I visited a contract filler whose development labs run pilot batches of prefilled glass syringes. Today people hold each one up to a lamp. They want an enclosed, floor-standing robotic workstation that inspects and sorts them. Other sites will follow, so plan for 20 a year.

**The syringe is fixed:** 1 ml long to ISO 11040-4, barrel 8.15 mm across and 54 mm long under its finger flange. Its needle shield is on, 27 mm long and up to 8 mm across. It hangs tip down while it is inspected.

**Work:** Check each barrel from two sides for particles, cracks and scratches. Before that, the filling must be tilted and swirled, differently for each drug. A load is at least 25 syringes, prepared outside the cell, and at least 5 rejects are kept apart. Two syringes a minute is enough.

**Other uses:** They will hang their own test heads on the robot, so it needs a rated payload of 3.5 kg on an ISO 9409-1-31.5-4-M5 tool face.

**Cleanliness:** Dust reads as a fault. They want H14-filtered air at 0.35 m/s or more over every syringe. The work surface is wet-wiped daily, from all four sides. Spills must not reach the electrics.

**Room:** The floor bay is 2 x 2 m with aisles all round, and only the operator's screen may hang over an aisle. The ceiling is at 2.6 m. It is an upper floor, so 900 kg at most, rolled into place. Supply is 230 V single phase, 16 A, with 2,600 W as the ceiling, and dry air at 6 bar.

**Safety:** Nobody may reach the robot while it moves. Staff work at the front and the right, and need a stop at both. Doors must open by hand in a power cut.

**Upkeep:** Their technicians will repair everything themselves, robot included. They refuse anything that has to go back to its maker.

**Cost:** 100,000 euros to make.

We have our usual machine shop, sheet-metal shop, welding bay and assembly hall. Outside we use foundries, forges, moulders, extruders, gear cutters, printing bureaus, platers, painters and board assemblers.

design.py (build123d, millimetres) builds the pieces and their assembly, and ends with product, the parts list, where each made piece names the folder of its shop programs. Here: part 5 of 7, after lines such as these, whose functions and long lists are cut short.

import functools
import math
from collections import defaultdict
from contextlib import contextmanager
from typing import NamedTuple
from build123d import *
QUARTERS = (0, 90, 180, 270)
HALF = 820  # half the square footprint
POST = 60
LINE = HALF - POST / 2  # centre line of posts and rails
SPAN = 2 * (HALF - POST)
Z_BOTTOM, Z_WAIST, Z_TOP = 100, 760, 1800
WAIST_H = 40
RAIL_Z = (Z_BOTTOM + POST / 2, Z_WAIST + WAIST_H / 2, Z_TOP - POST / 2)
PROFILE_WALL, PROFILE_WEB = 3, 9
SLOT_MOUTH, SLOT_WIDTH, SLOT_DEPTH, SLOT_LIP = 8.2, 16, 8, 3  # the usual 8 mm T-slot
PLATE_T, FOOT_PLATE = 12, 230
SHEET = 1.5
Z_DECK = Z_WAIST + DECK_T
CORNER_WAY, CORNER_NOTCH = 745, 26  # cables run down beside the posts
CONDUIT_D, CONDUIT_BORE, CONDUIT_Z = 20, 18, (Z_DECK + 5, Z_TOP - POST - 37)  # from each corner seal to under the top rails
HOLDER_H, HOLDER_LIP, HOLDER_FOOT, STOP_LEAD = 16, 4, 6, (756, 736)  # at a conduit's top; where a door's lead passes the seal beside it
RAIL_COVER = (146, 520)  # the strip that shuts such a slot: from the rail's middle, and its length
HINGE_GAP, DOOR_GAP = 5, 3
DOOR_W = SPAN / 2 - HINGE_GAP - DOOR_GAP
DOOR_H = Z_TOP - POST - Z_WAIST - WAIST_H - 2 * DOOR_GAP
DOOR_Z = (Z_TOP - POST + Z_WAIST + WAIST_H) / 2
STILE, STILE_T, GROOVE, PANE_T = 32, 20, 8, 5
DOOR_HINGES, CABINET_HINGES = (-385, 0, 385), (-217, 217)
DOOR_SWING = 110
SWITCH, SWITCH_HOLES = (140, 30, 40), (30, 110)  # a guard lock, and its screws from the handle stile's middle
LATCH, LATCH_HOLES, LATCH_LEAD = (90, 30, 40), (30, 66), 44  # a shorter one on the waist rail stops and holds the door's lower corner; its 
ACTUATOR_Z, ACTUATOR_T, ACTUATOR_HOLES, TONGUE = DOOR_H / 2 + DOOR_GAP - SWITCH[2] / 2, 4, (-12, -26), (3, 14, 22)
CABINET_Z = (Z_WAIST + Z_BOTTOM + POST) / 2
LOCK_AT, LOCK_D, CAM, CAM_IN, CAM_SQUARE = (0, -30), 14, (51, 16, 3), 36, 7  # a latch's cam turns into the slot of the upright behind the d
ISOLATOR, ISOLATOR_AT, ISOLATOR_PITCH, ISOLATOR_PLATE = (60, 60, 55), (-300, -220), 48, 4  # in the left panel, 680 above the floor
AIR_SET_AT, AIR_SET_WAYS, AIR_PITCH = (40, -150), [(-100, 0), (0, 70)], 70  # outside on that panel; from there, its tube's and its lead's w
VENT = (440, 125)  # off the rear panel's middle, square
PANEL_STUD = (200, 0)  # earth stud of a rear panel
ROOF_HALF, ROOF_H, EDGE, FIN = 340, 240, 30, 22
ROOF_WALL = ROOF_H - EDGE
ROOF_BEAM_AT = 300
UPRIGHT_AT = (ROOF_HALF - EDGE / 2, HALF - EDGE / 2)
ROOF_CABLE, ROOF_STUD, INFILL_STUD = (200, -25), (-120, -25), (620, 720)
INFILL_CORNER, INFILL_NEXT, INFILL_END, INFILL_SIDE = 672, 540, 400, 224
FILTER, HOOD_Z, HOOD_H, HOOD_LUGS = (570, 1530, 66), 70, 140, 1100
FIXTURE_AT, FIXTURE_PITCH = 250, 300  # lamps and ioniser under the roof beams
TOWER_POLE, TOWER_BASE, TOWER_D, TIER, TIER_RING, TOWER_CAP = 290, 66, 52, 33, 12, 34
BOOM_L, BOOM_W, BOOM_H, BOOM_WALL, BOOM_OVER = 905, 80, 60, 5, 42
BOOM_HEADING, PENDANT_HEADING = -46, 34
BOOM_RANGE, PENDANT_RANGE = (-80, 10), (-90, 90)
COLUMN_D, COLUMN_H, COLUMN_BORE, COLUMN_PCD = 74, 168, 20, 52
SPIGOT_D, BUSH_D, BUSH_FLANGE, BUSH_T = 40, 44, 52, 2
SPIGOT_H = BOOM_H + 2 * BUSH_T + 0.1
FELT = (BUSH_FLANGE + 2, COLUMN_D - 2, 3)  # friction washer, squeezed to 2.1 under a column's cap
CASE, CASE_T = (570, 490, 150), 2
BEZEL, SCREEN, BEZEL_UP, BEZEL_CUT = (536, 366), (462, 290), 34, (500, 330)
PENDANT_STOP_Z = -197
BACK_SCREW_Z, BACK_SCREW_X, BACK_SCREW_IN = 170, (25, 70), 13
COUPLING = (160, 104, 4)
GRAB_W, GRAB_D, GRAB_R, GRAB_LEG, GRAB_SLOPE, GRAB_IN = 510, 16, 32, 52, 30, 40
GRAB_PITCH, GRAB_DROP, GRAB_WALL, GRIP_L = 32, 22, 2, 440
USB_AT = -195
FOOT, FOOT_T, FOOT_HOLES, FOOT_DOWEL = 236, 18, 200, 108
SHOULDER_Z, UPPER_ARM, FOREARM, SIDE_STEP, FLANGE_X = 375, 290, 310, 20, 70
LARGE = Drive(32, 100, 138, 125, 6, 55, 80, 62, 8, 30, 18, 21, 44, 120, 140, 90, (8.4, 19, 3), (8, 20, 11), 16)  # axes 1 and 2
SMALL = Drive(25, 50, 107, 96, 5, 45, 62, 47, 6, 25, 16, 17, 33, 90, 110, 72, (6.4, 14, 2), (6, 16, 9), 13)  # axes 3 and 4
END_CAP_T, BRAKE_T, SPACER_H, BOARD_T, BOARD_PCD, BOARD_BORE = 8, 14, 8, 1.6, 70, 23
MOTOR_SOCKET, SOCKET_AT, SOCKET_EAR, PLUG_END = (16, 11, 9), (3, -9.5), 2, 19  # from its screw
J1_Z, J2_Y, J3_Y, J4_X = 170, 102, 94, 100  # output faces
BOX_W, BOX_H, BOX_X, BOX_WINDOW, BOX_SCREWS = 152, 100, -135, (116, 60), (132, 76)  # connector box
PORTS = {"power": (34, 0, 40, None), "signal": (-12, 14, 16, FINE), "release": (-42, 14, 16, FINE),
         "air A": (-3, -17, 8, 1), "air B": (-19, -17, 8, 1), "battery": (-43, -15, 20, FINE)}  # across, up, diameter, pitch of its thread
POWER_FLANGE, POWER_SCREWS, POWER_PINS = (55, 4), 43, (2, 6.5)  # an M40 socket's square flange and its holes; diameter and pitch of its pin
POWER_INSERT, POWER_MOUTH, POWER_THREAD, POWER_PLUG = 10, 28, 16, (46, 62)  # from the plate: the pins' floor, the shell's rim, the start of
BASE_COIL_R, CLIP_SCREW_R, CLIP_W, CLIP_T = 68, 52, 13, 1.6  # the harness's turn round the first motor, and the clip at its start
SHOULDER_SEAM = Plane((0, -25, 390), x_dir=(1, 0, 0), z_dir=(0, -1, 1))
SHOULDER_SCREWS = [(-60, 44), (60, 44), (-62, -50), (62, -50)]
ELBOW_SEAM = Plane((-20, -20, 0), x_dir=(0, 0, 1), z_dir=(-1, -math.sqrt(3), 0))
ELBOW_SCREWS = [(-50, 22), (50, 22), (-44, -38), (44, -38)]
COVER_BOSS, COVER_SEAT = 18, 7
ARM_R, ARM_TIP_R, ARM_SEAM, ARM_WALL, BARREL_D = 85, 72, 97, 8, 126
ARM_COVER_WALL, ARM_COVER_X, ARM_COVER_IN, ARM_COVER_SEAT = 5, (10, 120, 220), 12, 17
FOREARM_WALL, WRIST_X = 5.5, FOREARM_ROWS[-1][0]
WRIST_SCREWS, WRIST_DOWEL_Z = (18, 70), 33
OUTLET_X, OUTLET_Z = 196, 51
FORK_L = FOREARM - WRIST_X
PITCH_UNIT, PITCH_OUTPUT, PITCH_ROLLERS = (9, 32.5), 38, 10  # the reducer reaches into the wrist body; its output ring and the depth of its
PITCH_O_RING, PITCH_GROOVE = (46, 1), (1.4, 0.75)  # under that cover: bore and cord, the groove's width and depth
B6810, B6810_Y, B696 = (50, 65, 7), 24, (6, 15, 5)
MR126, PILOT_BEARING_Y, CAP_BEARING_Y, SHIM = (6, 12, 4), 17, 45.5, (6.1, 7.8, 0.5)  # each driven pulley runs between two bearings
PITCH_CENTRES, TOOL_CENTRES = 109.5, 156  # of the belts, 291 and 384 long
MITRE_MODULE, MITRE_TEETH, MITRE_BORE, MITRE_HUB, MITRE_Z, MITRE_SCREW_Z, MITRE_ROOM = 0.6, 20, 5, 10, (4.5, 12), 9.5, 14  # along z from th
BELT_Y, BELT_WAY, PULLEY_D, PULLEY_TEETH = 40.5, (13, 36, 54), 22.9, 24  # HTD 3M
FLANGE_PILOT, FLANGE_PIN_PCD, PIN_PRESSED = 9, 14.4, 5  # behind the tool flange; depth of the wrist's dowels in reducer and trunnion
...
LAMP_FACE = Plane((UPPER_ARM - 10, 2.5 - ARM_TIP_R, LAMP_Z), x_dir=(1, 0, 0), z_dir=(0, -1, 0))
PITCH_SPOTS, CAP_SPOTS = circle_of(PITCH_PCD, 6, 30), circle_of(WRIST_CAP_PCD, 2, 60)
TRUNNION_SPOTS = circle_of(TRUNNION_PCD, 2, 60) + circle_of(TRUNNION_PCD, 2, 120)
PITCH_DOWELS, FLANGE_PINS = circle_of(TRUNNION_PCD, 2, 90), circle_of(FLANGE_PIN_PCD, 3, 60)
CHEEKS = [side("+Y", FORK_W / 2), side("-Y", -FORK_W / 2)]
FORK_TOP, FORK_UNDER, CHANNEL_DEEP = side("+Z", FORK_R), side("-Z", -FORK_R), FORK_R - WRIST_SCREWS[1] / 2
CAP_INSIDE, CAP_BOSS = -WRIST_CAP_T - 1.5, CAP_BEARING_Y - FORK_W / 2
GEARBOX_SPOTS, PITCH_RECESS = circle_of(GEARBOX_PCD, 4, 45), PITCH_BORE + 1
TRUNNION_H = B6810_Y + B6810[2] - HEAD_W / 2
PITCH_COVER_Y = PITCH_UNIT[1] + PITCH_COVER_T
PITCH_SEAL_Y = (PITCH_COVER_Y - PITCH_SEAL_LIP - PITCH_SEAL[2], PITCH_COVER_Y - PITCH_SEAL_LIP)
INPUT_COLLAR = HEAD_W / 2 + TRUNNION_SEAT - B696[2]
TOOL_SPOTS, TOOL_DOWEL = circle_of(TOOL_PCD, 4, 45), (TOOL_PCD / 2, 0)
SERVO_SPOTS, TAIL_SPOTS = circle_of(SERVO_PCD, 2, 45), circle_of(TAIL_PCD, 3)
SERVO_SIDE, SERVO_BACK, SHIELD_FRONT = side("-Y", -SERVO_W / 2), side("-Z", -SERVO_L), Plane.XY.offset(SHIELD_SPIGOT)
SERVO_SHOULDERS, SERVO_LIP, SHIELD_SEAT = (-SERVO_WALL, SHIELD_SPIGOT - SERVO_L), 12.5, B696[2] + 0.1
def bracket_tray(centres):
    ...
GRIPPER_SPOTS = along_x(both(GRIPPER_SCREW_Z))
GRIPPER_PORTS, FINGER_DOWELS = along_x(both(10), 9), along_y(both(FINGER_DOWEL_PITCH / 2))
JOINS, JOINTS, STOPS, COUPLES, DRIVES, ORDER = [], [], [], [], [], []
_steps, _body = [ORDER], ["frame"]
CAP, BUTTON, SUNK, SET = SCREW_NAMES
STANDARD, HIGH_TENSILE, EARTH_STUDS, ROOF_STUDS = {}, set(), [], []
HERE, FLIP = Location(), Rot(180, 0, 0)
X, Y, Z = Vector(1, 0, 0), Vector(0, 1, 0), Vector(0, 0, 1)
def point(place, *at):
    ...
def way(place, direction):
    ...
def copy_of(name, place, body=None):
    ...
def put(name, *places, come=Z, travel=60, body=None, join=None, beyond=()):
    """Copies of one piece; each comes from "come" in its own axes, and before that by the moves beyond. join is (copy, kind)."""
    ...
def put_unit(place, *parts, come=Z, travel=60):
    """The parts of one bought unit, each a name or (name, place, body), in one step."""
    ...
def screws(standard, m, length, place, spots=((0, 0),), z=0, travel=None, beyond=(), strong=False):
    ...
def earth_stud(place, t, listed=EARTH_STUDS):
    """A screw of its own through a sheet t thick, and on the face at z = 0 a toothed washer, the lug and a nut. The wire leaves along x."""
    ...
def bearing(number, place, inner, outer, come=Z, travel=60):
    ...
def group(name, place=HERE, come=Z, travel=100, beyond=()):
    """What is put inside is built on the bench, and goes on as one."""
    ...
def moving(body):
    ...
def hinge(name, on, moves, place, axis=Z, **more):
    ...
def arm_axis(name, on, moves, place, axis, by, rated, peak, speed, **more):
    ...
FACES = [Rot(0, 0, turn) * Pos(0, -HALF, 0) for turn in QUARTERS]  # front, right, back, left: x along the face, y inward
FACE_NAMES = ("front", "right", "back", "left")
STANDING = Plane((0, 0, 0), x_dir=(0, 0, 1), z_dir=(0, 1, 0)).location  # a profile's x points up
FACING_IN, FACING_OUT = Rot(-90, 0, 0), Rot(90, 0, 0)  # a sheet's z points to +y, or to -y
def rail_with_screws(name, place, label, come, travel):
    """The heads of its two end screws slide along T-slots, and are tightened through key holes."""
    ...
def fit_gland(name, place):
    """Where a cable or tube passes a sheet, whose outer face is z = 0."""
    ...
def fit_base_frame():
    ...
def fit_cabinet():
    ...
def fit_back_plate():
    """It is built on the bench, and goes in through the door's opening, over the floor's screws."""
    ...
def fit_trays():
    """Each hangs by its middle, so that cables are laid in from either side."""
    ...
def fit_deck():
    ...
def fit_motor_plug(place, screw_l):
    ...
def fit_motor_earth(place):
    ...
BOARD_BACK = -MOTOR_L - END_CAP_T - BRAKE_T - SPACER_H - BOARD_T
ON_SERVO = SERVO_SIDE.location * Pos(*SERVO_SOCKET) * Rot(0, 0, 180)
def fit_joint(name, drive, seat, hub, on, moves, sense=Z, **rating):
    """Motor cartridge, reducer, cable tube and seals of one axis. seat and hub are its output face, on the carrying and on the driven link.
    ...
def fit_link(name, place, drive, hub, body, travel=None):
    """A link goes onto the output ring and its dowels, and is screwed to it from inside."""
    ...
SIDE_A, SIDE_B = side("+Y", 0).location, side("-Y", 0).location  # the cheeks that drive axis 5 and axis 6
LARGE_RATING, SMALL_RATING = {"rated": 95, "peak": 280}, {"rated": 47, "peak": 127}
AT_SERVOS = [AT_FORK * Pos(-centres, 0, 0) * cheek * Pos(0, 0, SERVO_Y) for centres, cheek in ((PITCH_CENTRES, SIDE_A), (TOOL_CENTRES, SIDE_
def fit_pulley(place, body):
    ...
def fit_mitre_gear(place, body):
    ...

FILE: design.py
def fit_wrist_motor(name, motor, centres, driven):
    """One wrist motor with its pulley, and the belt to the pulley on axis 5's line."""
    body, shield = f"{name} motor", motor * Pos(0, 0, -SERVO_L)
    brake = shield * Pos(0, 0, -SHIELD_T)
    encoder = brake * Pos(0, 0, -SERVO_BRAKE_T)
    with group(body, motor, -X, 120):
        housing = put("Servo housing", motor)
        front = bearing(696, motor * Pos(0, 0, SERVO_SHOULDERS[0]), body, "forearm", -Z, 35)
        stator = put("Servo stator", motor * Pos(0, 0, -SERVO_WALL), come=-Z, travel=35, join=(housing, "glue"))
        with group(f"{body} shaft", motor, -Z, 55), moving(body):
            shaft = put("Servo shaft", motor)
            magnets = put("Servo rotor", motor * Pos(0, 0, -SERVO_WALL - (SERVO_STATOR[2] + SERVO_ROTOR[2]) / 2), come=-Z, join=(shaft, "glue"))
            rear = bearing(696, motor * Pos(0, 0, SERVO_SHOULDERS[1] - B696[2]), body, "forearm", -Z, 35)
        put("Servo shield", shield, come=-Z, travel=35)
        screws(CAP, 3, 10, brake * FLIP, [(x, -y) for x, y in SERVO_SPOTS])
        put_unit(brake, "Servo brake", ("Servo brake disc", brake, body), come=-Z, travel=30)
        _, magnet = put_unit(encoder, "Servo encoder", ("Servo encoder hub", motor * Pos(0, 0, SERVO_ENDS[1]), body), come=-Z, travel=15)
        screws(CAP, 2.5, 25, encoder * FLIP, TAIL_SPOTS, SERVO_ENCODER_T - 5)
        fit_motor_plug(motor * ON_SERVO, 6)
        fit_motor_earth(motor * SERVO_SIDE.location * Pos(*SERVO_EARTH))
    JOINS.extend([[front[0], shaft, "press"], [rear[0], shaft, "press"], [front[1], housing, "press"], [magnet, shaft, "glue"]])
    screws(BUTTON, 3, 8, motor, SERVO_SPOTS, BRACKET_T)
    pulley = fit_pulley(motor * Pos(0, 0, BELT_Y - SERVO_Y), body)
    belt = copy_of(f"Belt {round(2 * centres + math.pi * PULLEY_D)}", motor * Pos(centres, 0, BELT_Y - SERVO_Y))
    _steps[-1].append({"put": [belt], "in_place": "threaded"})
    hinge(body, "forearm", body, motor, Z)
    COUPLES.append({"follows": body, "drive": f"{name} rotor", "between": [pulley, driven], "belt": belt})
    return [stator, magnets]


def fit_pitch_dowels(face, holder):
    put("Dowel 4x12", *(face * Pos(*spot, PIN_PRESSED) * FLIP for spot in PITCH_DOWELS), travel=15, body="wrist", join=(holder, "press"))


def fit_wrist():
    pitch_side, tool_side, along = AT_FORK * SIDE_A, AT_WRIST * SIDE_B, AT_WRIST * ALONG_TOOL
    fork = put("Fork", AT_FORK)
    put("Wrist body", AT_WRIST, come=X, travel=100, body="wrist")
    with group("pitch reducer", pitch_side, travel=55):
        _, flexspline = put_unit(pitch_side, "Pitch reducer case", ("Pitch flexspline", AT_WRIST * SIDE_A, "wrist"))
        pilot = bearing("MR126", pitch_side * Pos(0, 0, PILOT_BEARING_Y), "axis 5 rotor", "wrist", travel=25)
        cam = put("Pitch wave generator", pitch_side, travel=25, body="axis 5 rotor")
        fit_pitch_dowels(AT_WRIST * SIDE_A * Pos(0, 0, PITCH_UNIT[0]), flexspline)
    put("O-ring 17", pitch_side * Pos(0, 0, PITCH_UNIT[1] - PITCH_GROOVE[1] + PITCH_O_RING[1] / 2), travel=30)
    with group("pitch cover", pitch_side, travel=30):
        put("Pitch seal", pitch_side * Pos(0, 0, PITCH_SEAL_Y[1]) * FLIP, travel=10, join=(put("Pitch cover", pitch_side), "press"))
    screws(SUNK, 3, 12, pitch_side, PITCH_SPOTS, PITCH_COVER_Y, 30, strong=True)
    pitch_pulley = fit_pulley(pitch_side * Pos(0, 0, BELT_Y), "axis 5 rotor")
    with moving("wrist"):
        large = bearing(6810, tool_side * Pos(0, 0, B6810_Y), "wrist", "forearm", travel=35)
        with group("trunnion", tool_side, travel=55):
            trunnion = put("Trunnion", tool_side * Pos(0, 0, HEAD_W / 2))
            small = bearing(696, tool_side * Pos(0, 0, INPUT_COLLAR), "axis 6 rotor", "wrist", -Z, 20)
            shaft = put("Input shaft", tool_side, come=-Z, travel=40, body="axis 6 rotor")
            driving_gear = fit_mitre_gear(tool_side, "axis 6 rotor")
            fit_pitch_dowels(tool_side * Pos(0, 0, HEAD_W / 2), trunnion)
        screws(CAP, 3, 45, tool_side, TRUNNION_SPOTS, HEAD_W / 2 + TRUNNION_H - 2, 85, strong=True)
        in_mesh = along * Rot(0, 0, 180 / MITRE_TEETH)
        with group("tool reducer", along):
            _, tool_cam, output = put_unit(along, "Gearbox case", ("Gearbox input", in_mesh, "axis 6 input"), ("Gearbox output", along, "tool"))
            driven_gear = fit_mitre_gear(in_mesh, "axis 6 input")
        screws(SUNK, 3, 10, along, GEARBOX_SPOTS, NOSE_X[0] + GEARBOX_FLANGE[1], 45, strong=True)
    tool_pulley = fit_pulley(tool_side * Pos(0, 0, BELT_Y), "axis 6 rotor")
    JOINS.extend([[large[0], trunnion, "press"], [large[1], fork, "press"], [small[0], shaft, "press"], [small[1], trunnion, "press"], [pilot[1], flexspline, "press"]])
    # Axis 6's belt runs past axis 5, so its motor turns by that angle too, which the controller adds; a couple has one drive
    COUPLES.extend([{"follows": "axis 5 rotor", "drive": "axis 5", "ratio": -80, "between": [cam, flexspline], "unit": True},
                    {"follows": "axis 6 input", "drive": "axis 6", "ratio": -50, "between": [tool_cam, output], "unit": True},
                    {"follows": "axis 6 rotor", "drive": "axis 6 input", "ratio": -1, "between": [driving_gear, driven_gear]}])
    for name, centres, inward in (("Motor bracket 40", PITCH_CENTRES, SIDE_B), ("Motor bracket 30", TOOL_CENTRES, SIDE_A)):
        half = bracket_tray(centres).length / 2
        bracket = AT_FORK * Pos(-FORK_L - half, 0, 0) * inward * Pos(0, 0, -SERVO_Y - BRACKET_T)
        put(name, bracket, come=-X, travel=30)
        screws(CAP, 4, 10, bracket * side("-X", half - BRACKET_T).location, along_x(both(BRACKET_SCREWS[1] / 2), BRACKET_SCREWS[0] - SERVO_Y - BRACKET_T))
    pitch_motor = fit_wrist_motor("axis 5", AT_SERVOS[0], PITCH_CENTRES, pitch_pulley)
    tool_motor = fit_wrist_motor("axis 6", AT_SERVOS[1], TOOL_CENTRES, tool_pulley)
    for cheek, rotor in zip(CHEEKS, ("axis 5 rotor", "axis 6 rotor")):
        put("Shim", AT_FORK * cheek.location * Pos(0, 0, CAP_BOSS - SHIM[2]), travel=15, body=rotor)
        with group(f"{rotor} cap", AT_FORK * cheek.location, travel=15):
            cap = put("Wrist cap", AT_FORK * cheek.location)
            JOINS.append([bearing("MR126", AT_FORK * cheek.location * Pos(0, 0, CAP_BOSS), rotor, "forearm", -Z, 10)[1], cap, "press"])
        screws(SUNK, 3, 8, AT_FORK * cheek.location, CAP_SPOTS)
        screws(BUTTON, 5, 6, AT_FORK * cheek.location, [(SIDE_PLUG_X, 0)], -SIDE_POCKET[2])
    screws(CAP, 4, 6, AT_FORK * FORK_TOP.location, along_y(both(TOP_PLUG[1]), TOP_PLUG[0]), -6, 16)
    with moving("tool"):
        with group("tool flange", AT_TOOL, travel=15):
            flange = put("Tool flange", AT_TOOL)
            put("Dowel 3x8", *(AT_TOOL * Pos(x, y, -TOOL_T - 4) for x, y in FLANGE_PINS), come=-Z, travel=15, join=(flange, "press"))
            put("Dowel 5x10", AT_TOOL * Pos(*TOOL_DOWEL, -6), travel=15, join=(flange, "press"))
        screws(SUNK, 4, 14, AT_TOOL, z=-3, strong=True)
    arm_axis("axis 5", "forearm", "wrist", AT_FORK, Y, pitch_motor, 11, 23, 320)
    arm_axis("axis 6", "wrist", "tool", AT_TOOL, Z, tool_motor, 4.8, 8.3, 700, **{"with": "axis 5"})
    hinge("axis 5 rotor", "forearm", "axis 5 rotor", pitch_side * Pos(0, 0, BELT_Y))
    hinge("axis 6 rotor", "wrist", "axis 6 rotor", tool_side * Pos(0, 0, BELT_Y))
    hinge("axis 6 input", "wrist", "axis 6 input", along * Pos(0, 0, NOSE_X[0]))


def fit_gripper():
    with moving("tool"):
        put("Adapter", AT_TOOL, travel=15)
        screws(CAP, 5, 16, AT_TOOL, TOOL_SPOTS, ADAPTER_T - 6, 28)
        face = AT_GRIPPER * Pos(0, 0, GRIPPER[0])
        slides = [("Gripper slide", face * Rot(0, 0, turn) * Pos(0, FINGER_Y, 0), body) for turn, body in ((180, "left jaw"), (0, "right jaw"))]
        body, pinion, *slides = put_unit(AT_GRIPPER, "Gripper body", ("Gripper pinion", face, "pinion"), *slides, travel=15)
        screws(CAP, 3, 20, AT_GRIPPER, GRIPPER_SPOTS, GRIPPER[0] - 4, 28)
        put("Elbow fitting", *(AT_GRIPPER * side("+X", GRIPPER[2] / 2).location * Pos(*spot) for spot in GRIPPER_PORTS), travel=10)
    for sign, name, slide in zip((-1, 1), ("left jaw", "right jaw"), slides):
        jaw = AT_JAWS * Rot(90 + 90 * sign, 0, 0)
        with moving(name):
            put("Dowel 2x6", *(AT_FINGERS * Pos(x, y + sign * FINGER_Y, -4) for x, y in FINGER_DOWELS), travel=15, join=(slide, "press"))
            put("Finger", AT_FINGERS * Pos(0, sign * FINGER_Y, 0), travel=15)
            screws(CAP, 2, 8, AT_FINGERS * Pos(0, sign * FINGER_Y, 0), along_y(both(FINGER_SCREWS[0] / 2), FINGER_SCREWS[1]), 4)
            pad = put("Jaw", jaw, come=Y, travel=20)
            screws(CAP, 2.5, 12, jaw * side("+Y", FINGER_Y + FINGER_W / 2 + JAW_TONGUE).location, along_x(-x for x in JAW_SCREWS))
        JOINTS.append({"name": name, "type": "slide", "on": "tool", "moves": name, "at": point(AT_FINGERS, 0, sign * FINGER_Y, -SLIDE_H), "axis": way(AT_FINGERS, Y * sign), "range": [0, OPENING]})
        STOPS.extend([{"joint": name, "at": 0, "between": [pad, "Syringe-1"]}, {"joint": name, "at": OPENING, "between": [slide, body]}])
    hinge("pinion", "tool", "pinion", face * Pos(0, 0, -4.5))
    per_degree = math.pi * PINION_D / 360
    COUPLES.extend([{"follows": "pinion", "drive": "left jaw", "ratio": 1 / per_degree, "between": [pinion, slides[0]], "unit": True},
                    {"follows": "right jaw", "drive": "pinion", "ratio": per_degree, "between": [slides[1], pinion], "unit": True}])
    DRIVES.append({"joint": "left jaw", "by": [body, slides[0]], "rated": 20, "peak": 48, "speed": 60})


AT_OUTLET = AT_FOREARM * Pos(OUTLET_X, 0, OUTLET_Z)
AT_CONNECTORS = ARM * BOX_FACE.location
AT_CLIP = ARM * BASE_ROOF.location * Pos(*CLIP_SPOT)

def fit_arm():
    with group("base", travel=60):
        put("Base", ARM)
        put("Harness clip", AT_CLIP, travel=J1_Z)
        screws(BUTTON, 5, 10, AT_CLIP, z=CLIP_T, travel=J1_Z)
    screws(CAP, 12, 40, ARM, corners(FOOT_HOLES, FOOT_HOLES), FOOT_T - 2)
    hubs = [AT_SHOULDER * J1_FACE.location, AT_UPPER_ARM, AT_ELBOW * J3_HUB.location, AT_FOREARM * J4_FACE.location]
    fit_joint("axis 1", LARGE, ARM * J1_FACE.location, hubs[0], "frame", "shoulder", speed=287, **LARGE_RATING)
    fit_link("Shoulder", AT_SHOULDER, LARGE, hubs[0], "shoulder")
    fit_joint("axis 2", LARGE, AT_SHOULDER * J2_FACE.location, hubs[1], "shoulder", "upper arm", speed=287, **LARGE_RATING)
    fit_link("Upper arm", AT_UPPER_ARM, LARGE, hubs[1], "upper arm")
    fit_joint("axis 3", SMALL, AT_UPPER_ARM * J3_FACE.location, hubs[2], "upper arm", "elbow", -Z, speed=430, **SMALL_RATING)
    fit_link("Elbow", AT_ELBOW, SMALL, hubs[2], "elbow")
    fit_joint("axis 4", SMALL, AT_ELBOW * J4_FACE.location, hubs[3], "elbow", "forearm", speed=410, **SMALL_RATING)
    forearm = fit_link("Forearm", AT_FOREARM, SMALL, hubs[3], "forearm", 150)
    with moving("forearm"):
        front = AT_FOREARM * side("+X", WRIST_X).location
        put("Dowel 4x12", *(front * Pos(0, z, -7) for z in both(WRIST_DOWEL_Z)), travel=15, join=(forearm, "press"))
        put("Air outlet", AT_OUTLET, travel=15)
        with group("wrist", AT_FORK, X, 100):
            fit_wrist()
        screws(CAP, 5, 20, front, corners(*WRIST_SCREWS), SCREW_SEAT, 170)
    fit_gripper()
    # Covers, wrist caps and connector plate are bedded on a sealant that stays soft, and isn't drawn
    for name, place, seam, spots, body in (("Shoulder cover", AT_SHOULDER, SHOULDER_SEAM, SHOULDER_SCREWS, "shoulder"), ("Elbow cover", AT_ELBOW, ELBOW_SEAM, ELBOW_SCREWS, "elbow")):
        with moving(body):
            put(name, place, come=seam.z_dir)
            screws(CAP, 4, 16, place * seam.location, spots, COVER_SEAT, 50)
    with moving("upper arm"):
        put("Arm cover", AT_UPPER_ARM * Pos(0, 0, ARM_SEAM), travel=40)
        screws(CAP, 5, 25, AT_UPPER_ARM, ARM_COVER_SPOTS, ARM_SEAM + ARM_COVER_SEAT, 55)
        put("Arm lamp", AT_UPPER_ARM * LAMP_FACE.location, travel=15)
    put("Connector plate", AT_CONNECTORS, travel=20)
    screws(BUTTON, 4, 12, AT_CONNECTORS, corners(*BOX_SCREWS), 5)
    for name, (x, y, *_) in zip(("Power socket", "Signal socket", "Brake release", "Air union", "Air union", "Encoder battery"), PORTS.values()):
        put(name, AT_CONNECTORS * Pos(x, y, 5), travel=BATTERY_DEEP + 5)
    screws(BUTTON, 4, 10, AT_CONNECTORS, corners(POWER_SCREWS, POWER_SCREWS, *PORTS["power"][:2]), 5 + POWER_FLANGE[1], 35)
    put("Power plug", AT_CONNECTORS * Pos(*PORTS["power"][:2], 5), travel=POWER_MOUTH)


AT_STATION_TOP = AT_STATION * Pos(0, 0, SHEET + STATION_PILLAR)
AT_NESTS = [AT_STATION_TOP * Pos(x, NEST_Y, STATION_TOP - NEST_SUNK) for x in NEST_X]
AT_REJECT_TOP = AT_REJECT * Pos(0, 0, REJECT_PILLAR + 2 * SHEET)
AT_READER = AT_REJECT_TOP * Pos(READER_X, READER_Y, 0)
AT_LIGHTS = [view * Pos(-LIGHT_DISTANCE - LIGHT[2], 0, 0) * side("+X", 0).location for view in AT_VIEWS]
AT_LENSES = [view * Pos(WORKING_DISTANCE, 0, 0) * side("+X", 0).location for view in AT_VIEWS]
IN_HAND, FILLED = 3, (2, 4, 10, 11, 12)  # the pocket of the syringe in the jaws, and those beside and behind it, which hold others


def fit_nest(name, place, seat):
    """A nest is filled outside the cell, and set down on two pins."""
    put("Nest pin", *(place * Pos(*spot) for spot in nest_pins()), travel=25)
    put(name, place, travel=NEST_T + 10, join=(seat, "rests"))


def fit_stations():
    with group("station tray"):
        tray = put("Station tray", AT_STATION)
        put("Station window", AT_STATION * Pos(0, SHEET - STATION[1] / 2, WINDOW_Z) * FACING_IN, travel=20, join=(tray, "glue"))
    put(f"Pillar {STATION_PILLAR}", *(AT_STATION * Pos(*spot, SHEET) for spot in corners(*STATION_POSTS)), travel=220)
    put("Lamp bar", AT_STATION * Pos(0, STATION_LAMP_Y, SHEET), travel=220)
    screws(BUTTON, 4, 16, AT_STATION, along_x(both(FIXTURE_PITCH / 2), STATION_LAMP_Y), SHEET + 5)
    put("Deck grommet 4", AT_STATION * Pos(*STATION_WAY, SHEET), join=("Deck-1", "press"))
    top = put("Station top", AT_STATION_TOP)
    screws(SUNK, 6, 30, AT_STATION_TOP, corners(*STATION_POSTS), STATION_TOP)
    for nest in AT_NESTS:
        fit_nest("Nest", nest, top)
    put("Reject tray", AT_REJECT)
    put("Deck grommet 6", AT_REJECT * Pos(0, 0, SHEET), join=("Deck-1", "press"))
    put(f"Pillar {REJECT_PILLAR}", *(AT_REJECT * Pos(*spot, SHEET) for spot in corners(*REJECT_POSTS)), travel=120)
    hood = AT_REJECT_TOP * Rot(0, 180, 0)
    with group("reject hood", travel=110):
        copy = put("Reject hood", hood)
        put("Clinch nut M4", *(hood * REJECT_SEAT * Pos(*spot, SHEET) for spot in nest_pins()), join=(copy, "press"))
        put_unit(AT_READER, "Code reader", "Reader display")
        screws(BUTTON, 4, 8, hood, READER_SPOTS, SHEET)
    screws(BUTTON, 6, 12, AT_REJECT_TOP, corners(*REJECT_POSTS))
    fit_nest("Reject nest", AT_REJECT_TOP * REJECT_SEAT, copy)
    put(f"Pillar {PEDESTAL_PILLAR}", *(AT_PEDESTAL * Pos(*spot) for spot in corners(*PEDESTAL_POSTS)))
    stage = AT_PEDESTAL * Pos(0, 0, PEDESTAL_PILLAR + SHEET)
    with group("target"):
        put("Pedestal", stage * FLIP)
        put("Stage", stage)  # its two slides, set by micrometers, are drawn as one piece
        screws(BUTTON, 4, 8, stage * FLIP, corners(STAGE_SCREWS, STAGE_SCREWS), SHEET)
        put("Target frame", stage * TARGET_FACE.location)
        screws(CAP, 4, 20, stage * TARGET_FACE.location, TARGET_SPOTS, TARGET[3])
    screws(BUTTON, 6, 12, stage, corners(*PEDESTAL_POSTS))
    put("Dark panel", Pos(*SCREEN_AT, Z_DECK + DARK_PANEL[1] / 2) * FACING_IN, come=-Y)
    screws(BUTTON, 6, 12, HERE, DARK_PANEL_SPOTS, Z_DECK + SHEET)


def fit_optics():
    for k, (light, lens) in enumerate(zip(AT_LIGHTS, AT_LENSES)):
        for stand, name in zip(AT_STANDS[2 * k:], ("camera", "backlight")):
            with group(f"{name} {k + 1}", travel=30):
                put("Stand", stand * Pos(0, 0, Z_DECK + STAND_H / 2 - OPTIC_Z) * ALONG_TOOL)
                put("Stand cap", stand * Pos(0, 0, Z_DECK + STAND_H - OPTIC_Z))
                screws(SUNK, 8, 20, stand, z=Z_DECK + STAND_H + 6 - OPTIC_Z)
                if name == "camera":
                    clamp = lens * Pos(0, 0, CLAMP_AT - WORKING_DISTANCE)
                    ring = put("Lens clamp", clamp, come=-X)
                    screws(CAP, 5, 25, clamp * side("-X", CLAMP_OFF - CLAMP_FOOT).location, along_x(both(STAND_PITCH / 2)), travel=60)
                    put("Lens", lens, come=-Z, travel=LENS_L, join=(ring, "clamp"))
                    screws(CAP, 4, 16, clamp * side("+Y", 9).location, [(-CLAMP_EAR - 0.5, 0)])
                    put("Camera", lens * Pos(0, 0, LENS_L), travel=15)
                else:
                    put("Lead grommet", light * side("-X", -LIGHT[0] / 2).location * Pos(LIGHT_WAY[0], -LIGHT_WAY[1], -6), travel=10, join=(put("Light housing", light), "press"))
                    screws(BUTTON, 3, 6, light * LIGHT_SIDE.location, LIGHT_SIDE_SPOTS)
                    screws(SUNK, 5, 20, light, STAND_SPOTS, LIGHT_FLOOR, 40)
                    put("LED board", light * Pos(0, 0, LIGHT_FLOOR))
                    screws(BUTTON, 3, 6, light, LED_SPOTS, LIGHT_FLOOR + BOARD_T, 20)
                    put("Diffuser", light * Pos(0, 0, LIGHT[2]))
                    screws(CAP, 2.5, 8, light, DIFFUSER_SPOTS, LIGHT[2] + DIFFUSER_T)
            screws(CAP, 8, 35, stand * Pos(0, 0, Z_WAIST - OPTIC_Z) * FLIP)
    put("Syringe rest", Pos(*REST_AT, Z_DECK))
    screws(CAP, 8, 35, Pos(*REST_AT, Z_WAIST) * FLIP)
    put("Syringe", AT_SYRINGE, body="tool", travel=90)
    put("Syringe", *(AT_NESTS[1] * Pos(*nest_pockets(NEST)[k], NESTED_Z) for k in FILLED), travel=NEST_DEEP + 10)


def door_place(face, z, hand):
    return face * Pos(0, 0, z) * Rot(0, 180 * (hand == "left"), 0) * Pos(SPAN / 2, 0, 0)


AT_ROOF_BEAMS = [Rot(0, 0, turn) * Pos(ROOF_BEAM_AT, 0, RAIL_Z[2]) * Rot(0, 0, 90) for turn in (0, 180)]
AT_FIXTURES = [beam * Pos(x, 0, -POST / 2) * FLIP for beam in AT_ROOF_BEAMS for x in both(FIXTURE_AT)]
AT_SWITCHES, AT_LATCHES = ([door_place(face, DOOR_Z + z, hand) * Pos(STILE / 2 - HINGE_GAP - DOOR_W, 0) for face in FACES for hand in ("left", "right")] for z in (ACTUATOR_Z, -ACTUATOR_Z))
SHORT_COVER = 2 * FIXTURE_AT - FIXTURE_PITCH - 22  # between a roof beam's two fixtures
BEAM_COVER = SPAN / 2 - FIXTURE_AT - FIXTURE_PITCH / 2 - 12


def fit_conduits():
    """No lead lies bare in the work room: they rise in the corners' conduits, and go on in the covered slots of the top frame."""
    for k, turn in enumerate(QUARTERS):
        corner = Rot(0, 0, turn) * Pos(CORNER_WAY, CORNER_WAY)
        put("Conduit", corner * Pos(0, 0, CONDUIT_Z[0]), travel=Z_TOP - Z_DECK, join=(f"Corner seal-{k + 1}", "press"))
        put("Conduit holder", corner * Pos(0, 0, HOLDER_Z), travel=HOLDER_H, beyond=[way(corner, Vector(-POST, -POST))])
        screws(BUTTON, 4, 20, corner * Pos(0, 0, HOLDER_Z) * HOLDER_FACE.location, [HOLDER_SPOT])
    for face, rail in zip(FACES, ("Roof rail-1", "Top rail-1", "Roof rail-2", "Top rail-2")):
        put("Rail slot cover", *(face * Pos(x, POST / 2, Z_TOP - POST) for x in both(RAIL_COVER[0] + RAIL_COVER[1] / 2)), come=-Z, travel=15, join=(rail, "snap"))
    for k, beam in enumerate(AT_ROOF_BEAMS):
        for name, x in (("Beam slot cover", (BEAM_COVER - SPAN) / 2 + 1), ("Short slot cover", 0)):
            put(name, beam * Pos(x, 0, -POST / 2), come=-Z, travel=15, join=(f"Roof beam-{k + 1}", "snap"))


def fit_top_frame():
    rails = [face * Pos(0, POST / 2, RAIL_Z[2]) for face in FACES]
    with group("roof frame"):
        for k in (0, 2):
            put("Roof rail", rails[k])
        for k, beam in enumerate(AT_ROOF_BEAMS):
            rail_with_screws("Roof beam", beam, f"roof beam {k + 1}", -Y, HALF - ROOF_BEAM_AT)
        for k in (0, 2):
            for end in (side("+X", SPAN / 2), side("-X", -SPAN / 2)):
                screws(BUTTON, 8, 20, rails[k] * end.location, z=SLOT_LIP)
    for k in (1, 3):
        rail_with_screws("Top rail", rails[k], f"{FACE_NAMES[k]} top rail", Z, 100)
    for place, name in zip(AT_FIXTURES, ("Lamp bar", "Lamp bar", "Lamp bar", "Ioniser")):
        put(name, place, travel=30)
        screws(BUTTON, 4, 20, place, along_x(both(FIXTURE_PITCH / 2)), 5)
    put("Door switch", *AT_SWITCHES, come=-Y)
    put("Door latch", *AT_LATCHES, come=-Y)
    for face in FACES:
        screws(CAP, 4, 55, face * Pos(0, POST / 2, Z_TOP - POST) * FLIP, along_x(SWITCH_SCREWS), SWITCH[2])
        screws(CAP, 4, 50, face * Pos(0, POST / 2, Z_WAIST + WAIST_H), along_x(LATCH_SCREWS), LATCH[2])
    turns = {(-1, -1): 0, (1, -1): 90, (1, 1): 180, (-1, 1): 270}
    put("Roof upright", *(Pos(i * UPRIGHT_AT[0], j * UPRIGHT_AT[1], Z_TOP + ROOF_WALL / 2) * Rot(0, 0, turn) * STANDING for (i, j), turn in turns.items()), come=X)
    for face in FACES[::2]:
        screws(CAP, 6, 50, face * Pos(0, EDGE / 2, RAIL_Z[2] - PROFILE_WEB / 2) * FLIP, along_x(both(UPRIGHT_AT[0])), travel=80, beyond=[way(face, -Y * POST)])


def fit_stop_button(panel, t):
    """panel: the outer face of a sheet t thick, z outward."""
    put_unit(panel, "Stop button", "Legend disc", travel=25)
    put("Contact box", panel * Pos(0, 0, -t), come=-Z, travel=25)


def fit_door_hinges(door, heights, body):
    """The hinges go onto the door on the bench."""
    leaves = []
    for z in heights:
        place = door * Pos(0, 0, z)
        leaves.append(put_unit(place, ("Post leaf", place, "frame"), ("Door leaf", place, body), come=X, travel=20)[0])
        screws(SUNK, 4, 12, place * HINGE_DOOR_FACE.location, HINGE_DOOR_SPOTS)
    return leaves[0]


def hang(door, heights, name, shut, opened, beyond=(), **more):
    """With the door in its opening, the free leaves are screwed to the post from inside."""
    for z in heights:
        screws(SUNK, 4, 20, door * Pos(0, 0, z) * HINGE_POST_FACE.location, HINGE_POST_SPOTS, beyond=beyond)
    hinge(name, "frame", name, door * Pos(*HINGE_AXIS), range=[0, DOOR_SWING], **more)
    STOPS.extend([{"joint": name, "at": 0, "between": shut}, {"joint": name, "at": DOOR_SWING, "between": opened}])


def pane_place(door):
    """The pane's own z points out of the cell."""
    return door * Pos(DOOR_MIDDLE, (STILE_T + PANE_T) / 2, 0) * FACING_OUT


def fit_glazed_door(k, hand):
    name, door = f"{FACE_NAMES[k]} {hand} door", door_place(FACES[k], DOOR_Z, hand)
    with_stop, pane = hand == "right" and k < 2, pane_place(door)
    stiles = [door * Pos(DOOR_MIDDLE + s * (DOOR_W - STILE) / 2, STILE_T / 2, 0) * Plane((0, 0, 0), x_dir=(0, 0, 1), z_dir=(0, -s, 0)).location for s in (1, -1)]
    with group(name, door, -Y, 60), moving(name):
        stile = put("Hinge stile", stiles[0])
        put("Door rail", *(door * Pos(DOOR_MIDDLE, STILE_T / 2, s * (DOOR_H - STILE) / 2) * Rot(-90 * s, 0, 0) for s in (1, -1)), come=-X, travel=20)
        screws(SUNK, 6, 45, stiles[0] * STILE_EDGE.location, STILE_CORNERS)
        put("Stop pane" if with_stop else "Pane", pane, come=-X, travel=DOOR_W)
        put("Handle stile", stiles[1], come=-Y, travel=20)
        screws(SUNK, 6, 45, stiles[1] * STILE_EDGE.location, STILE_CORNERS)
        put("Handle", pane * Pos(HANDLE_SPOTS[0][0], 0, PANE_T), travel=20)
        screws(BUTTON, 6, 16, pane * FLIP, HANDLE_SPOTS)
        seats = [stiles[1] * Rot(0, 0, turn + 180 * (hand == "left")) * Pos(ACTUATOR_Z, 0, STILE_T / 2) for turn in (0, 180)]
        actuator, _ = put("Switch actuator", *seats, travel=20)
        for seat in seats:
            screws(SUNK, 4, 10, seat, along_x(ACTUATOR_HOLES), ACTUATOR_T)
        if with_stop:
            fit_stop_button(pane * Pos(*STOP_SPOT, PANE_T), PANE_T)
        nose = fit_door_hinges(door, DOOR_HINGES, name)
    through_the_roof = [way(door, Vector(-60, 130, 0)), [0, 0, Z_TOP - Z_WAIST + ROOF_H]]
    hang(door, DOOR_HINGES, name, [actuator, f"Door switch-{2 * k + 1 + (hand == 'right')}"], [stile, nose], through_the_roof)


def fit_cabinet_doors(k):
    for hand in ("left", "right"):
        name, door = f"{FACE_NAMES[k]} {hand} cabinet door", door_place(FACES[k], CABINET_Z, hand)
        sheet = door * Pos(DOOR_MIDDLE, 0, 0) * FACING_IN
        with group(name, door, -Y, 60), moving(name):
            leaf = put("Cabinet door", sheet)
            pull = sheet * Pos(*PULL_SPOT) * Rot(0, 0, 180 * (hand == "left"))
            barrel, lock = pull * Pos(*LOCK_AT) * Rot(0, 0, 180 * (hand == "right")), f"{name} lock"
            latch = put_unit(pull, "Flush pull", ("Lock barrel", barrel, lock), come=-Z, travel=50)
            JOINS.append([latch[0], leaf, "snap"])
            nose = fit_door_hinges(door, CABINET_HINGES, name)
            flange = side("-X", -HINGE_GAP - SHEET).location
            put("Nut M4", *(door * Pos(0, 0, z) * flange * Pos(*spot) for z in CABINET_HINGES for spot in HINGE_DOOR_SPOTS), travel=12)
            earth_stud(door * flange * Pos(STILE_T / 2, 0), SHEET)
        from_the_back = [[-50, 0, 0], [0, 2 * HALF, 0]] if FACE_NAMES[k] == "right" else ()
        hang(door, CABINET_HINGES, name, [leaf, f"Stop strip-{k + 1}"], [leaf, nose], from_the_back, after={lock: 90})
        with moving(lock):
            put("Lock cam", barrel, travel=CAM[2] + 0.5, beyond=[way(barrel, -X * CAM[1])])
            screws(BUTTON, 5, 10, barrel, z=CAM_IN + CAM[2])
        hinge(lock, name, lock, barrel, holds_by=latch)


AT_ISOLATOR = FACES[3] * Pos(0, 0, CABINET_Z) * FACING_IN * Pos(*ISOLATOR_AT)
AT_AIR_SET = FACES[3] * Pos(0, 0, CABINET_Z) * FACING_IN * AIR_SET_FACE.location


def fit_air_set(panel):
    """It is locked out, set and drained from outside."""
    put("Clinch nut M4", *(AT_AIR_SET * Pos(*spot, -SHEET) * FLIP for spot in AIR_SPOTS), travel=10, join=(panel, "press"))
    put("Air set", AT_AIR_SET, travel=20)
    screws(BUTTON, 4, 8, AT_AIR_SET, AIR_SPOTS, 3)
    for name, spot in zip(("Air inlet", "Lead gland"), AIR_SET_WAYS):
        fit_gland(name, AT_AIR_SET * Pos(*spot))


def fit_isolator():
    put("Isolator", AT_ISOLATOR * Pos(0, 0, SHEET))
    put_unit(AT_ISOLATOR * FLIP, "Isolator plate", "Isolator handle", travel=25)
    screws(BUTTON, 4, 12, AT_ISOLATOR * FLIP, corners(ISOLATOR_PITCH, ISOLATOR_PITCH), ISOLATOR_PLATE)


def fit_rear_panel(k, name, vent):
    sheet = FACES[k] * Pos(0, 0, CABINET_Z) * FACING_IN
    with group(f"{FACE_NAMES[k]} panel", sheet, -Z):
        panel = put(name, sheet)
        if name == "Isolator panel":
            fit_isolator()
            fit_air_set(panel)
        earth_stud(sheet * Pos(*PANEL_STUD, SHEET) * Rot(0, 0, -90), SHEET)
    for s, axis in ((1, "-X"), (-1, "+X")):
        for y in REAR_PANEL_SPOTS:
            through_the_vent = [way(sheet, move) for move in (Z * 40, Vector(VENT[0] - s * (SPAN / 2 - 20), -y), -Z * 2 * POST)]
            screws(BUTTON, 4, 16, sheet * side(axis, s * (SPAN / 2 - SHEET)).location, [(y, -s * POST / 2)], beyond=through_the_vent)
    put(vent, sheet * Pos(VENT[0], 0), come=-Z, travel=70, join=(panel, "snap"))


Z_ROOF, Z_LID = Z_TOP + SHEET, Z_TOP + ROOF_H
AT_TOWER = Pos(CORNER_WAY, -CORNER_WAY, Z_ROOF)
AT_ROOF_PANELS = [Rot(0, 0, turn) * Pos(0, -out, Z_TOP + ROOF_WALL / 2) * FACING_IN for turn, out in zip(QUARTERS, (HALF, ROOF_HALF) * 2)]


def fit_tower():
    lamps = AT_TOWER * Pos(0, 0, TOWER_POLE + TOWER_BASE)
    tiers = [(name, lamps * Pos(0, 0, k * (TIER + TIER_RING))) for k, name in enumerate(("Blue tier", "Green tier", "Clear tier", "Clear tier"))]
    rings = [("Tier ring", place * Pos(0, 0, TIER)) for _, place in tiers[:-1]]
    put_unit(AT_TOWER, "Tower pole", ("Tower base", AT_TOWER * Pos(0, 0, TOWER_POLE)), *tiers, *rings, ("Tower cap", tiers[-1][1] * Pos(0, 0, TIER)), travel=30)
    put("Lock nut", AT_TOWER * Pos(0, 0, -SHEET) * FLIP, travel=20)


def fit_roof():
    hood, lengths = Pos(0, 0, Z_TOP + HOOD_Z), (SHORT_EDGE, 2 * (HALF - EDGE)) * 2
    put(f"Pillar {HOOD_Z}", *(Pos(*spot, Z_TOP) for spot in HOOD_SPOTS))
    put_unit(Pos(0, 0, Z_TOP), "Filter", ("Filter gasket", Pos(0, 0, Z_TOP + FILTER[2])), travel=ROOF_H)
    put_unit(hood, "Fan hood", "Impeller", travel=ROOF_H)
    screws(BUTTON, 6, 12, hood, HOOD_SPOTS, 3)
    front, right, back, left = AT_ROOF_PANELS
    with group("gauge panel", front, -Z):
        put("Gauge panel", front)
        put_unit(front, "Gauge", "Gauge face", come=-Z)
        screws(BUTTON, 3, 6, front, GAUGE_SPOTS, SHEET)
    put("Roof side", right, left, come=-Z)
    with group("roof end", back, -Z):
        put("Roof end", back)
        fit_gland("Fan gland", back * Pos(*ROOF_CABLE) * FLIP)
        earth_stud(back * Pos(*ROOF_STUD, SHEET) * Rot(0, 0, 180), SHEET, ROOF_STUDS)
    for turn, name in ((0, "right"), (180, "left")):
        top = Rot(0, 0, turn) * Pos(0, 0, Z_TOP)
        with group(f"{name} infill"):
            infill = put("Infill", top)
            earth_stud(top * Pos(*INFILL_STUD) * FLIP, SHEET, ROOF_STUDS)
            put("Blind grommet" if name == "right" else "Grommet", top * Pos(CORNER_WAY, CORNER_WAY) * FLIP, travel=10, join=(infill, "snap"))
            if name == "right":
                fit_tower()
            else:
                fit_gland("Fan gland", top * Pos(CORNER_WAY, -CORNER_WAY, SHEET))
        under_column = lambda spot: name == "left" and min(spot) >= INFILL_NEXT
        screws(BUTTON, 6, 12, top, [spot for spot in INFILL_SPOTS if not under_column(spot)], SHEET)
        screws(BUTTON, 8, 20, top, [spot for spot in along_y(both(LINE), LINE) if not under_column(spot)], SHEET)
    for place, length in zip(AT_ROOF_PANELS, lengths):
        screws(BUTTON, 4, 6, place * FLIP, roof_panel_spots(length))
    for x in both(UPRIGHT_AT[0]):
        edge = Pos(x, 0, Z_LID - EDGE / 2) * Rot(0, 0, 90)
        put("Edge cap", edge * side("+X", LONG_EDGE / 2).location, edge * side("-X", -LONG_EDGE / 2).location, travel=12, join=(put("Long edge", edge), "press"))
    put("Short edge", *(Pos(0, y, Z_LID - EDGE / 2) for y in both(UPRIGHT_AT[1])))
    put("Roof lid", Pos(0, 0, Z_LID))
    screws(BUTTON, 6, 12, HERE, LID_SPOTS, Z_LID + SHEET)
    screws(BUTTON, 6, 45, HERE, UPRIGHT_SPOTS, Z_LID + SHEET)


AT_COLUMN_FOOT = Pos(-CORNER_WAY, -CORNER_WAY, Z_ROOF + PLATE_T) * Rot(0, 0, BOOM_HEADING)
AT_COLUMN = AT_COLUMN_FOOT * Rot(0, 0, COLUMN_TURN)
AT_BOOM = AT_COLUMN_FOOT * Pos(0, 0, COLUMN_H + BUSH_T)
AT_HANGER = AT_COLUMN_FOOT * Pos(BOOM_L, 0, 0)
AT_COUPLING = AT_HANGER * Rot(0, 0, PENDANT_HEADING - BOOM_HEADING) * Pos(0, 0, -COUPLING[2])
AT_CASE = AT_COUPLING * Pos(0, -CASE[2] / 2, -CASE[1] / 2) * FACING_IN


def fit_column(place, spots):
    column = put("Column", place)
    return [put("Stop pin", place * Pos(*spot, COLUMN_H - STOP_PIN_DEEP), travel=90, join=(column, "press")) for spot in spots][0]


def cap_column(place):
    top = place * Pos(0, 0, COLUMN_H + SPIGOT_H)
    with group(f"{_body[-1]} column cap", travel=15):
        washer = put("Friction washer", top * Pos(0, 0, -FELT[2]), come=-Z, travel=15, join=(put("Column cap", top), "glue"))
    screws(SUNK, 4, 16, top, COLUMN_CAP_SPOTS, 8)
    return washer

def fit_pendant():
    plate = Pos(0, 0, Z_ROOF)
    with group("column"):
        root_pin = fit_column(AT_COLUMN, STOP_PIN_SPOTS)
        put("Column plate", plate, come=-Z)
        screws(SUNK, 8, 35, plate * PLATE_UNDER_COLUMN.location, PLATE_COLUMN_SPOTS, strong=True)
    screws(SUNK, 8, 30, plate, [(-LINE, -LINE)], PLATE_T)
    screws(SUNK, 6, 25, plate, CORNER_SPOTS, PLATE_T)
    with group("boom"), moving("boom"):
        boom = put("Boom", AT_BOOM)
        put("Bush", *(AT_BOOM * Pos(x, 0, z) * turn for x in (0, BOOM_L) for z, turn in ((0, FLIP), (BOOM_H, HERE))), travel=15, join=(boom, "press"))
        middle = AT_BOOM * Pos(0, 0, BOOM_H / 2)
        put("Boom plug", middle * side("-X", -BOOM_OVER).location, middle * side("+X", BOOM_L + BOOM_OVER).location, travel=15, join=(boom, "press"))
        put("Boom strip", AT_BOOM * FLIP, travel=15)
        screws(BUTTON, 4, 8, AT_BOOM * FLIP, STRIP_SPOTS, 2)
    root_washer = cap_column(AT_COLUMN)
    with moving("pendant"):
        with group("pendant", come=-Z):
            put("Pendant case", AT_CASE)
            put("Coupling plate", AT_COUPLING, travel=15)
            with group("hanger", travel=15):
                hanger_pin = fit_column(AT_HANGER, STOP_PIN_SPOTS[1:])
            inside = AT_COUPLING * Pos(0, 0, -CASE_T - COUPLING[2])
            put("Cable bush", inside, come=-Z, travel=15, beyond=[way(AT_CASE, Z * CASE[2])], join=(put("Coupling plate", inside, come=Y, travel=150), "press"))
            screws(CAP, 8, 30, inside * FLIP, [(x, -y) for x, y in COUPLING_SPOTS])
            brackets = [AT_COUPLING * Pos(x, GRAB_IN - CASE[2] / 2, -CASE[1]) for x in both(GRAB_W / 2)]
            put("Grab bracket", *brackets, come=-Z, travel=15)
            screws(BUTTON, 5, 10, AT_CASE * CASE_BOTTOM.location, GRAB_SPOTS, beyond=[way(AT_CASE, Z * CASE[2])])
            rail = brackets[0] * Pos(GRAB_W / 2, 0, 0) * GRAB_SOCKET
            with group("grab rail", rail, -Y, 45):
                tube = put("Grab rail", rail)
                grip = copy_of("Foam grip", rail * Pos(-GRIP_L / 2, -GRAB_LEG - GRAB_R, 0) * Rot(0, 90, 0))
                _steps[-1].append({"put": [grip], "along": tube})
                JOINS.append([grip, tube, "press"])
            for bracket in brackets:
                screws(SET, 5, 6, bracket * GRAB_SCREW.location, travel=35)
            put("Service socket", AT_CASE * CASE_BOTTOM.location * Pos(USB_AT, GRAB_IN, -CASE_T) * FLIP, travel=15)
            put("Lock nut", AT_CASE * CASE_BOTTOM.location * Pos(USB_AT, GRAB_IN), travel=15)
            put_unit(AT_CASE * Pos(0, -BEZEL_UP), "Touch panel", "Screen", come=-Z)
            screws(BUTTON, 4, 6, AT_CASE, BEZEL_SPOTS, CASE_T)
            fit_stop_button(AT_CASE * Pos(0, -PENDANT_STOP_Z) * FLIP, CASE_T)
            back = AT_CASE * Pos(0, -BACK_LIFT, CASE[2]) * FLIP
            with group("pendant back", back, -Z, 30):
                cover = put("Pendant back", back)
                for s, axis in ((1, "-X"), (-1, "+X")):
                    flange = back * side(axis, s * (PENDANT_BACK.length / 2 - CASE_T)).location
                    put("Clinch nut M4", *(flange * Pos(z, -s * BACK_SCREW_IN) for z in BACK_SIDE_NUTS), travel=10, join=(cover, "press"))
                flange = back * side("-Y", PENDANT_BACK.width / 2 - CASE_T).location
                put("Clinch nut M4", *(flange * Pos(x, BACK_SCREW_IN) for x in both(*BACK_SCREW_X)), travel=10, join=(cover, "press"))
            screws(BUTTON, 4, 8, AT_CASE * CASE_TOP.location, along_x(both(*BACK_SCREW_X), CASE[2] / 2 - BACK_SCREW_IN))
            for s, axis in ((1, "+X"), (-1, "-X")):
                screws(BUTTON, 4, 8, AT_CASE * side(axis, s * CASE[0] / 2).location, along_x(both(BACK_SCREW_Z), s * (CASE[2] - BACK_SCREW_IN)))
        hanger_washer = cap_column(AT_HANGER)
    for name, on, x, swing, pin, washer in (("boom", "frame", 0, BOOM_RANGE, root_pin, root_washer), ("pendant", "boom", BOOM_L, PENDANT_RANGE, hanger_pin, hanger_washer)):
        hinge(name, on, name, AT_BOOM * Pos(x, 0, 0), range=list(swing), holds_by=[washer, boom])
        STOPS.extend({"joint": name, "at": at, "between": [pin, boom]} for at in swing)


fit_base_frame()
fit_cabinet()
fit_deck()
fit_arm()
fit_stations()
fit_optics()
fit_trays()
fit_back_plate()
fit_top_frame()
fit_conduits()
for face_number in range(2):
    fit_cabinet_doors(face_number)
fit_rear_panel(2, "Rear panel", "Cabinet fan")
fit_rear_panel(3, "Isolator panel", "Exhaust filter")
for face_number in range(4):
    for door_hand in ("left", "right"):
        fit_glazed_door(face_number, door_hand)
fit_roof()
fit_pendant()


# ================================================================ cables and air tubes
MAINS, CONTROL, SAFETY, MOTOR, DATA, GREY = "black rubber", "#2a2a2e rubber", "#e8c020 rubber", "#e07818 rubber", "#2f9a48 rubber", "#b9bcc2 rubber"
EARTH, AIR = "#8cb820 rubber", "#1878b4 plastic"
CORES = ((-0.75, "#c82020 rubber"), (0.75, "#2030b0 rubber"))
CABLES = []


class Corner(NamedTuple):
    """Where a route turns; without a radius of its own, it is rounded to four of the cable's diameters."""
    body: str
    at: Vector
    radius: float = 0


def on(body, place, *points, radius=0):
    return [Corner(body, (place * Pos(*at)).position, radius) for at in points]


def fixed(*points):
    return on("frame", HERE, *points)


def cable(d, finish, route, hanging=()):
    """A cable along a route of corners. Those that hang free are rounded as far as they go, and two that are close share the leg between them."""
    route = [corner for corner, before in zip(route, [None, *route]) if not before or (corner.at - before.at).length > 0.1]
    legs = [b.at - a.at for a, b in zip(route, route[1:])]
    bends = list(zip(route[1:], legs, legs[1:]))
    wants = [0, *(min(into.length, out.length) / 2 if corner in hanging else (corner.radius or 4 * d) * math.tan(math.radians(into.get_angle(out) / 2)) for corner, into, out in bends), 0]
    shares = [leg.length / max(leg.length, a + b) for leg, a, b in zip(legs, wants, wants[1:])]
    marks = [(*route[0][:2], legs[0])]
    for k, ((body, at, _), into, out) in enumerate(bends):
        back = wants[k + 1] * min(shares[k:k + 2])
        marks += [(body, at - into.normalized() * back, into), (body, at + out.normalized() * back, out)]
    marks.append((*route[-1][:2], legs[-1]))
    marks = [mark for mark, before in zip(marks, [None, *marks]) if not before or (mark[1] - before[1]).length > 1.5]
    CABLES.append({"d": d, "finish": finish, "through": [[body, [round(v, 2) for v in at], [round(v, 4) for v in heading.normalized()]] for body, at, heading in marks]})


def beside(route, offset):
    """The route of one strand of a bundle, which keeps its place in the bundle round every corner."""
    strand = [route[0]._replace(at=route[0].at + offset)]
    for before, (body, at, radius), after in zip(route, route[1:], route[2:]):
        into, out = (at - before.at).normalized(), (after.at - at).normalized()
        mitre = offset - into * (offset.dot(out) / (1 + into.dot(out)))
        inward = out - into * out.dot(into)
        strand.append(Corner(body, at + mitre, radius and radius - offset.dot(inward.normalized())))
        offset = mitre - out * mitre.dot(out)
    return strand + [route[-1]._replace(at=route[-1].at + offset)]


def coil(body, place, start, end):
    """A loose winding round a frame's z, with a corner every 45 degrees; start and end are radius, angle and z."""
    count = round(abs(end[1] - start[1]) / 45)
    stations = [[a + (b - a) * (k + 0.5) / count for a, b in zip(start, end)] for k in range(count)]
    return [on(body, place * Rot(0, 0, angle), (r / math.cos(math.pi / 8), 0, z), radius=r)[0] for r, angle, z in stations]


# The arm's harness is gripped at the base's clip and in each hub. Between two grips it lies loose for so long that the joint's whole range
# twists it by no more than about 360 degrees a metre: in a turn round motor 1, a bow in the shoulder, along the upper arm, and in a coil behind motor 4.
LINKS = ("frame", "shoulder", "upper arm", "elbow", "forearm")
SEATS = [(ARM * J1_FACE.location, LARGE), (AT_SHOULDER * J2_FACE.location, LARGE), (AT_UPPER_ARM * J3_FACE.location, SMALL), (AT_ELBOW * J4_FACE.location, SMALL)]
MOTORS = [seat * Pos(0, 0, -drive.depth) for seat, drive in SEATS]
WIDE_BEND, TIGHT_BEND, FAN_X = 19, 16.5, J4_X + 25  # of the bundle's middle, which leaves its inner strands three diameters; where they part in the forearm
Z_CLIP, Z_UNDER_TUBE, Z_OVER_TUBE = BASE_ROOF.origin.Z - CLIP_T - LARGE.harness / 2, 15, 131
BEHIND_MOTOR_4 = AT_ELBOW * side("+X", 0).location
LEGS = [on("frame", ARM, (-66, -44, 80), (-34, -BASE_COIL_R, Z_CLIP), (28, -BASE_COIL_R, Z_CLIP), radius=50) + coil("frame", ARM, (BASE_COIL_R, -45, 91), (BASE_COIL_R, 270, Z_UNDER_TUBE))
        + on("frame", ARM, (32, -62, Z_UNDER_TUBE), (0, 0, Z_UNDER_TUBE), radius=WIDE_BEND),
        on("shoulder", AT_SHOULDER, (0, 0, 215), (-55, -20, 255), (-25, -60, 315), (0, -60, SHOULDER_Z), radius=26),
        on("upper arm", AT_UPPER_ARM, (0, 0, 44), (90, 16, 44), radius=26) + on("upper arm", AT_UPPER_ARM, (170, 30, Z_OVER_TUBE - 3), (UPPER_ARM, 0, Z_OVER_TUBE), radius=TIGHT_BEND),
        on("elbow", AT_ELBOW, (0, 49.5, 0), (-39.5, 45, 0), radius=TIGHT_BEND) + coil("elbow", BEHIND_MOTOR_4, (36.5, -45, -40.5), (28, -810, -68))
        + on("elbow", BEHIND_MOTOR_4, (-17, -26, -70), (0, 6, -68), (0, 0, -30), radius=TIGHT_BEND),
        on("forearm", AT_FOREARM, (FAN_X, 0, 0))]
TRUNK = [corner for leg in LEGS for corner in leg]
PAST_GRIP = [0, *(TRUNK.index(leg[0]) + 1 for leg in LEGS[1:])]  # a link's own leads leave the bundle at the first corner behind its grip


def strand(place, wide, tight):
    """One of seven places round the bus. In the upper arm the five that are left close up."""
    across, closes = Plane((0, 0, 0), z_dir=TRUNK[1].at - TRUNK[0].at), PAST_GRIP[2] + 1
    before, behind = (beside(TRUNK, across.from_local_coords(Vector(r, 0).rotate(Axis.Z, step * (place - 4)))) for r, step in ((wide, 360 / 7), (tight, 60)))
    return before[:closes] + behind[closes:]


STRANDS, BRAKE_STRANDS = [strand(k, 5, 4.05) for k in range(7)], [strand(k + 0.5, 7, 5.6) for k in range(5)]
BUS_PLUGS, LAMP_PLUG, PLUG_H = ((-27, 4), (15, 24)), (-17, 24), 6  # on the board's back
POWER_LEADS = 20  # the circle on which the motors' leads leave the power socket
# In each of the first four links: the way of the motor's leads to its side, of the bus to the other side, and of the bus on into the bundle.
LINK_FRAMES = (ARM, AT_SHOULDER, AT_UPPER_ARM, AT_ELBOW)
TO_MOTOR = [[(-44, -36, 54), (12, -55, 58), (54, -14, 62)], [(34, 5, 260)], [(180, -40, 50), (280, -56, 75), (318, -48, 84)], [(2, 48, 27)]]
TO_BOARD = [[(-92, 8, 56)], [(-20, 20, 260)], [(190, -12, 50)], [(0, 48, 44), (4, 0, 54), (4, -42, 34)]]
FROM_BOARD = [([(27, 44, 21), (27, 44, 62), (-20, 52, 70), (-62, 8, 74)], 0), ([(14, -46, 270), (-14, -32, 250), (-42, -38, 285)], 2), ([(180, -24, 129), (180, 28, 129)], 3), ([(-38, 41, 2)], 2)]


def port(name, *outward, beside_it=(0, 0)):
    """Points on the line through a socket of the arm's base, so far out from its plate."""
    x, y, *_ = PORTS[name]
    return on("frame", AT_CONNECTORS, *((x + beside_it[0], y + beside_it[1], z) for z in outward))


def from_plug(k, plug, out=12):
    return on(LINKS[k], MOTORS[k], (*plug, BOARD_BACK - PLUG_H), (*plug, BOARD_BACK - PLUG_H - out))


def at_plug(body, socket, *points):
    """Points measured from the middle line of a motor's socket and plug."""
    return on(body, socket * Pos(0, SOCKET_AT[1], MOTOR_SOCKET[2] / 2), *points)


def feed_motor(k, d, reach, approach):
    """Motor k's lead from the power socket, and its brake's own pair from the signal socket. approach(y) ends at the plug, y off its middle."""
    for name, strands, size, finish, y, pins in (("power", STRANDS, d, MOTOR, -1, POWER_LEADS), ("signal", BRAKE_STRANDS, 1.8, CONTROL, 2.5, 8)):
        cable(size, finish, port(name, -3, -22, beside_it=circle_of(pins, 6)[k]) + strands[k - 1][:reach] + approach(y))


def bus_onward(k):
    """From board k into the bundle, at one of its corners in that link, and through the joint."""
    way_round, joins = FROM_BOARD[k]
    return from_plug(k, BUS_PLUGS[1]) + on(LINKS[k], LINK_FRAMES[k], *way_round) + TRUNK[TRUNK.index(LEGS[k][joins]):PAST_GRIP[k + 1]]
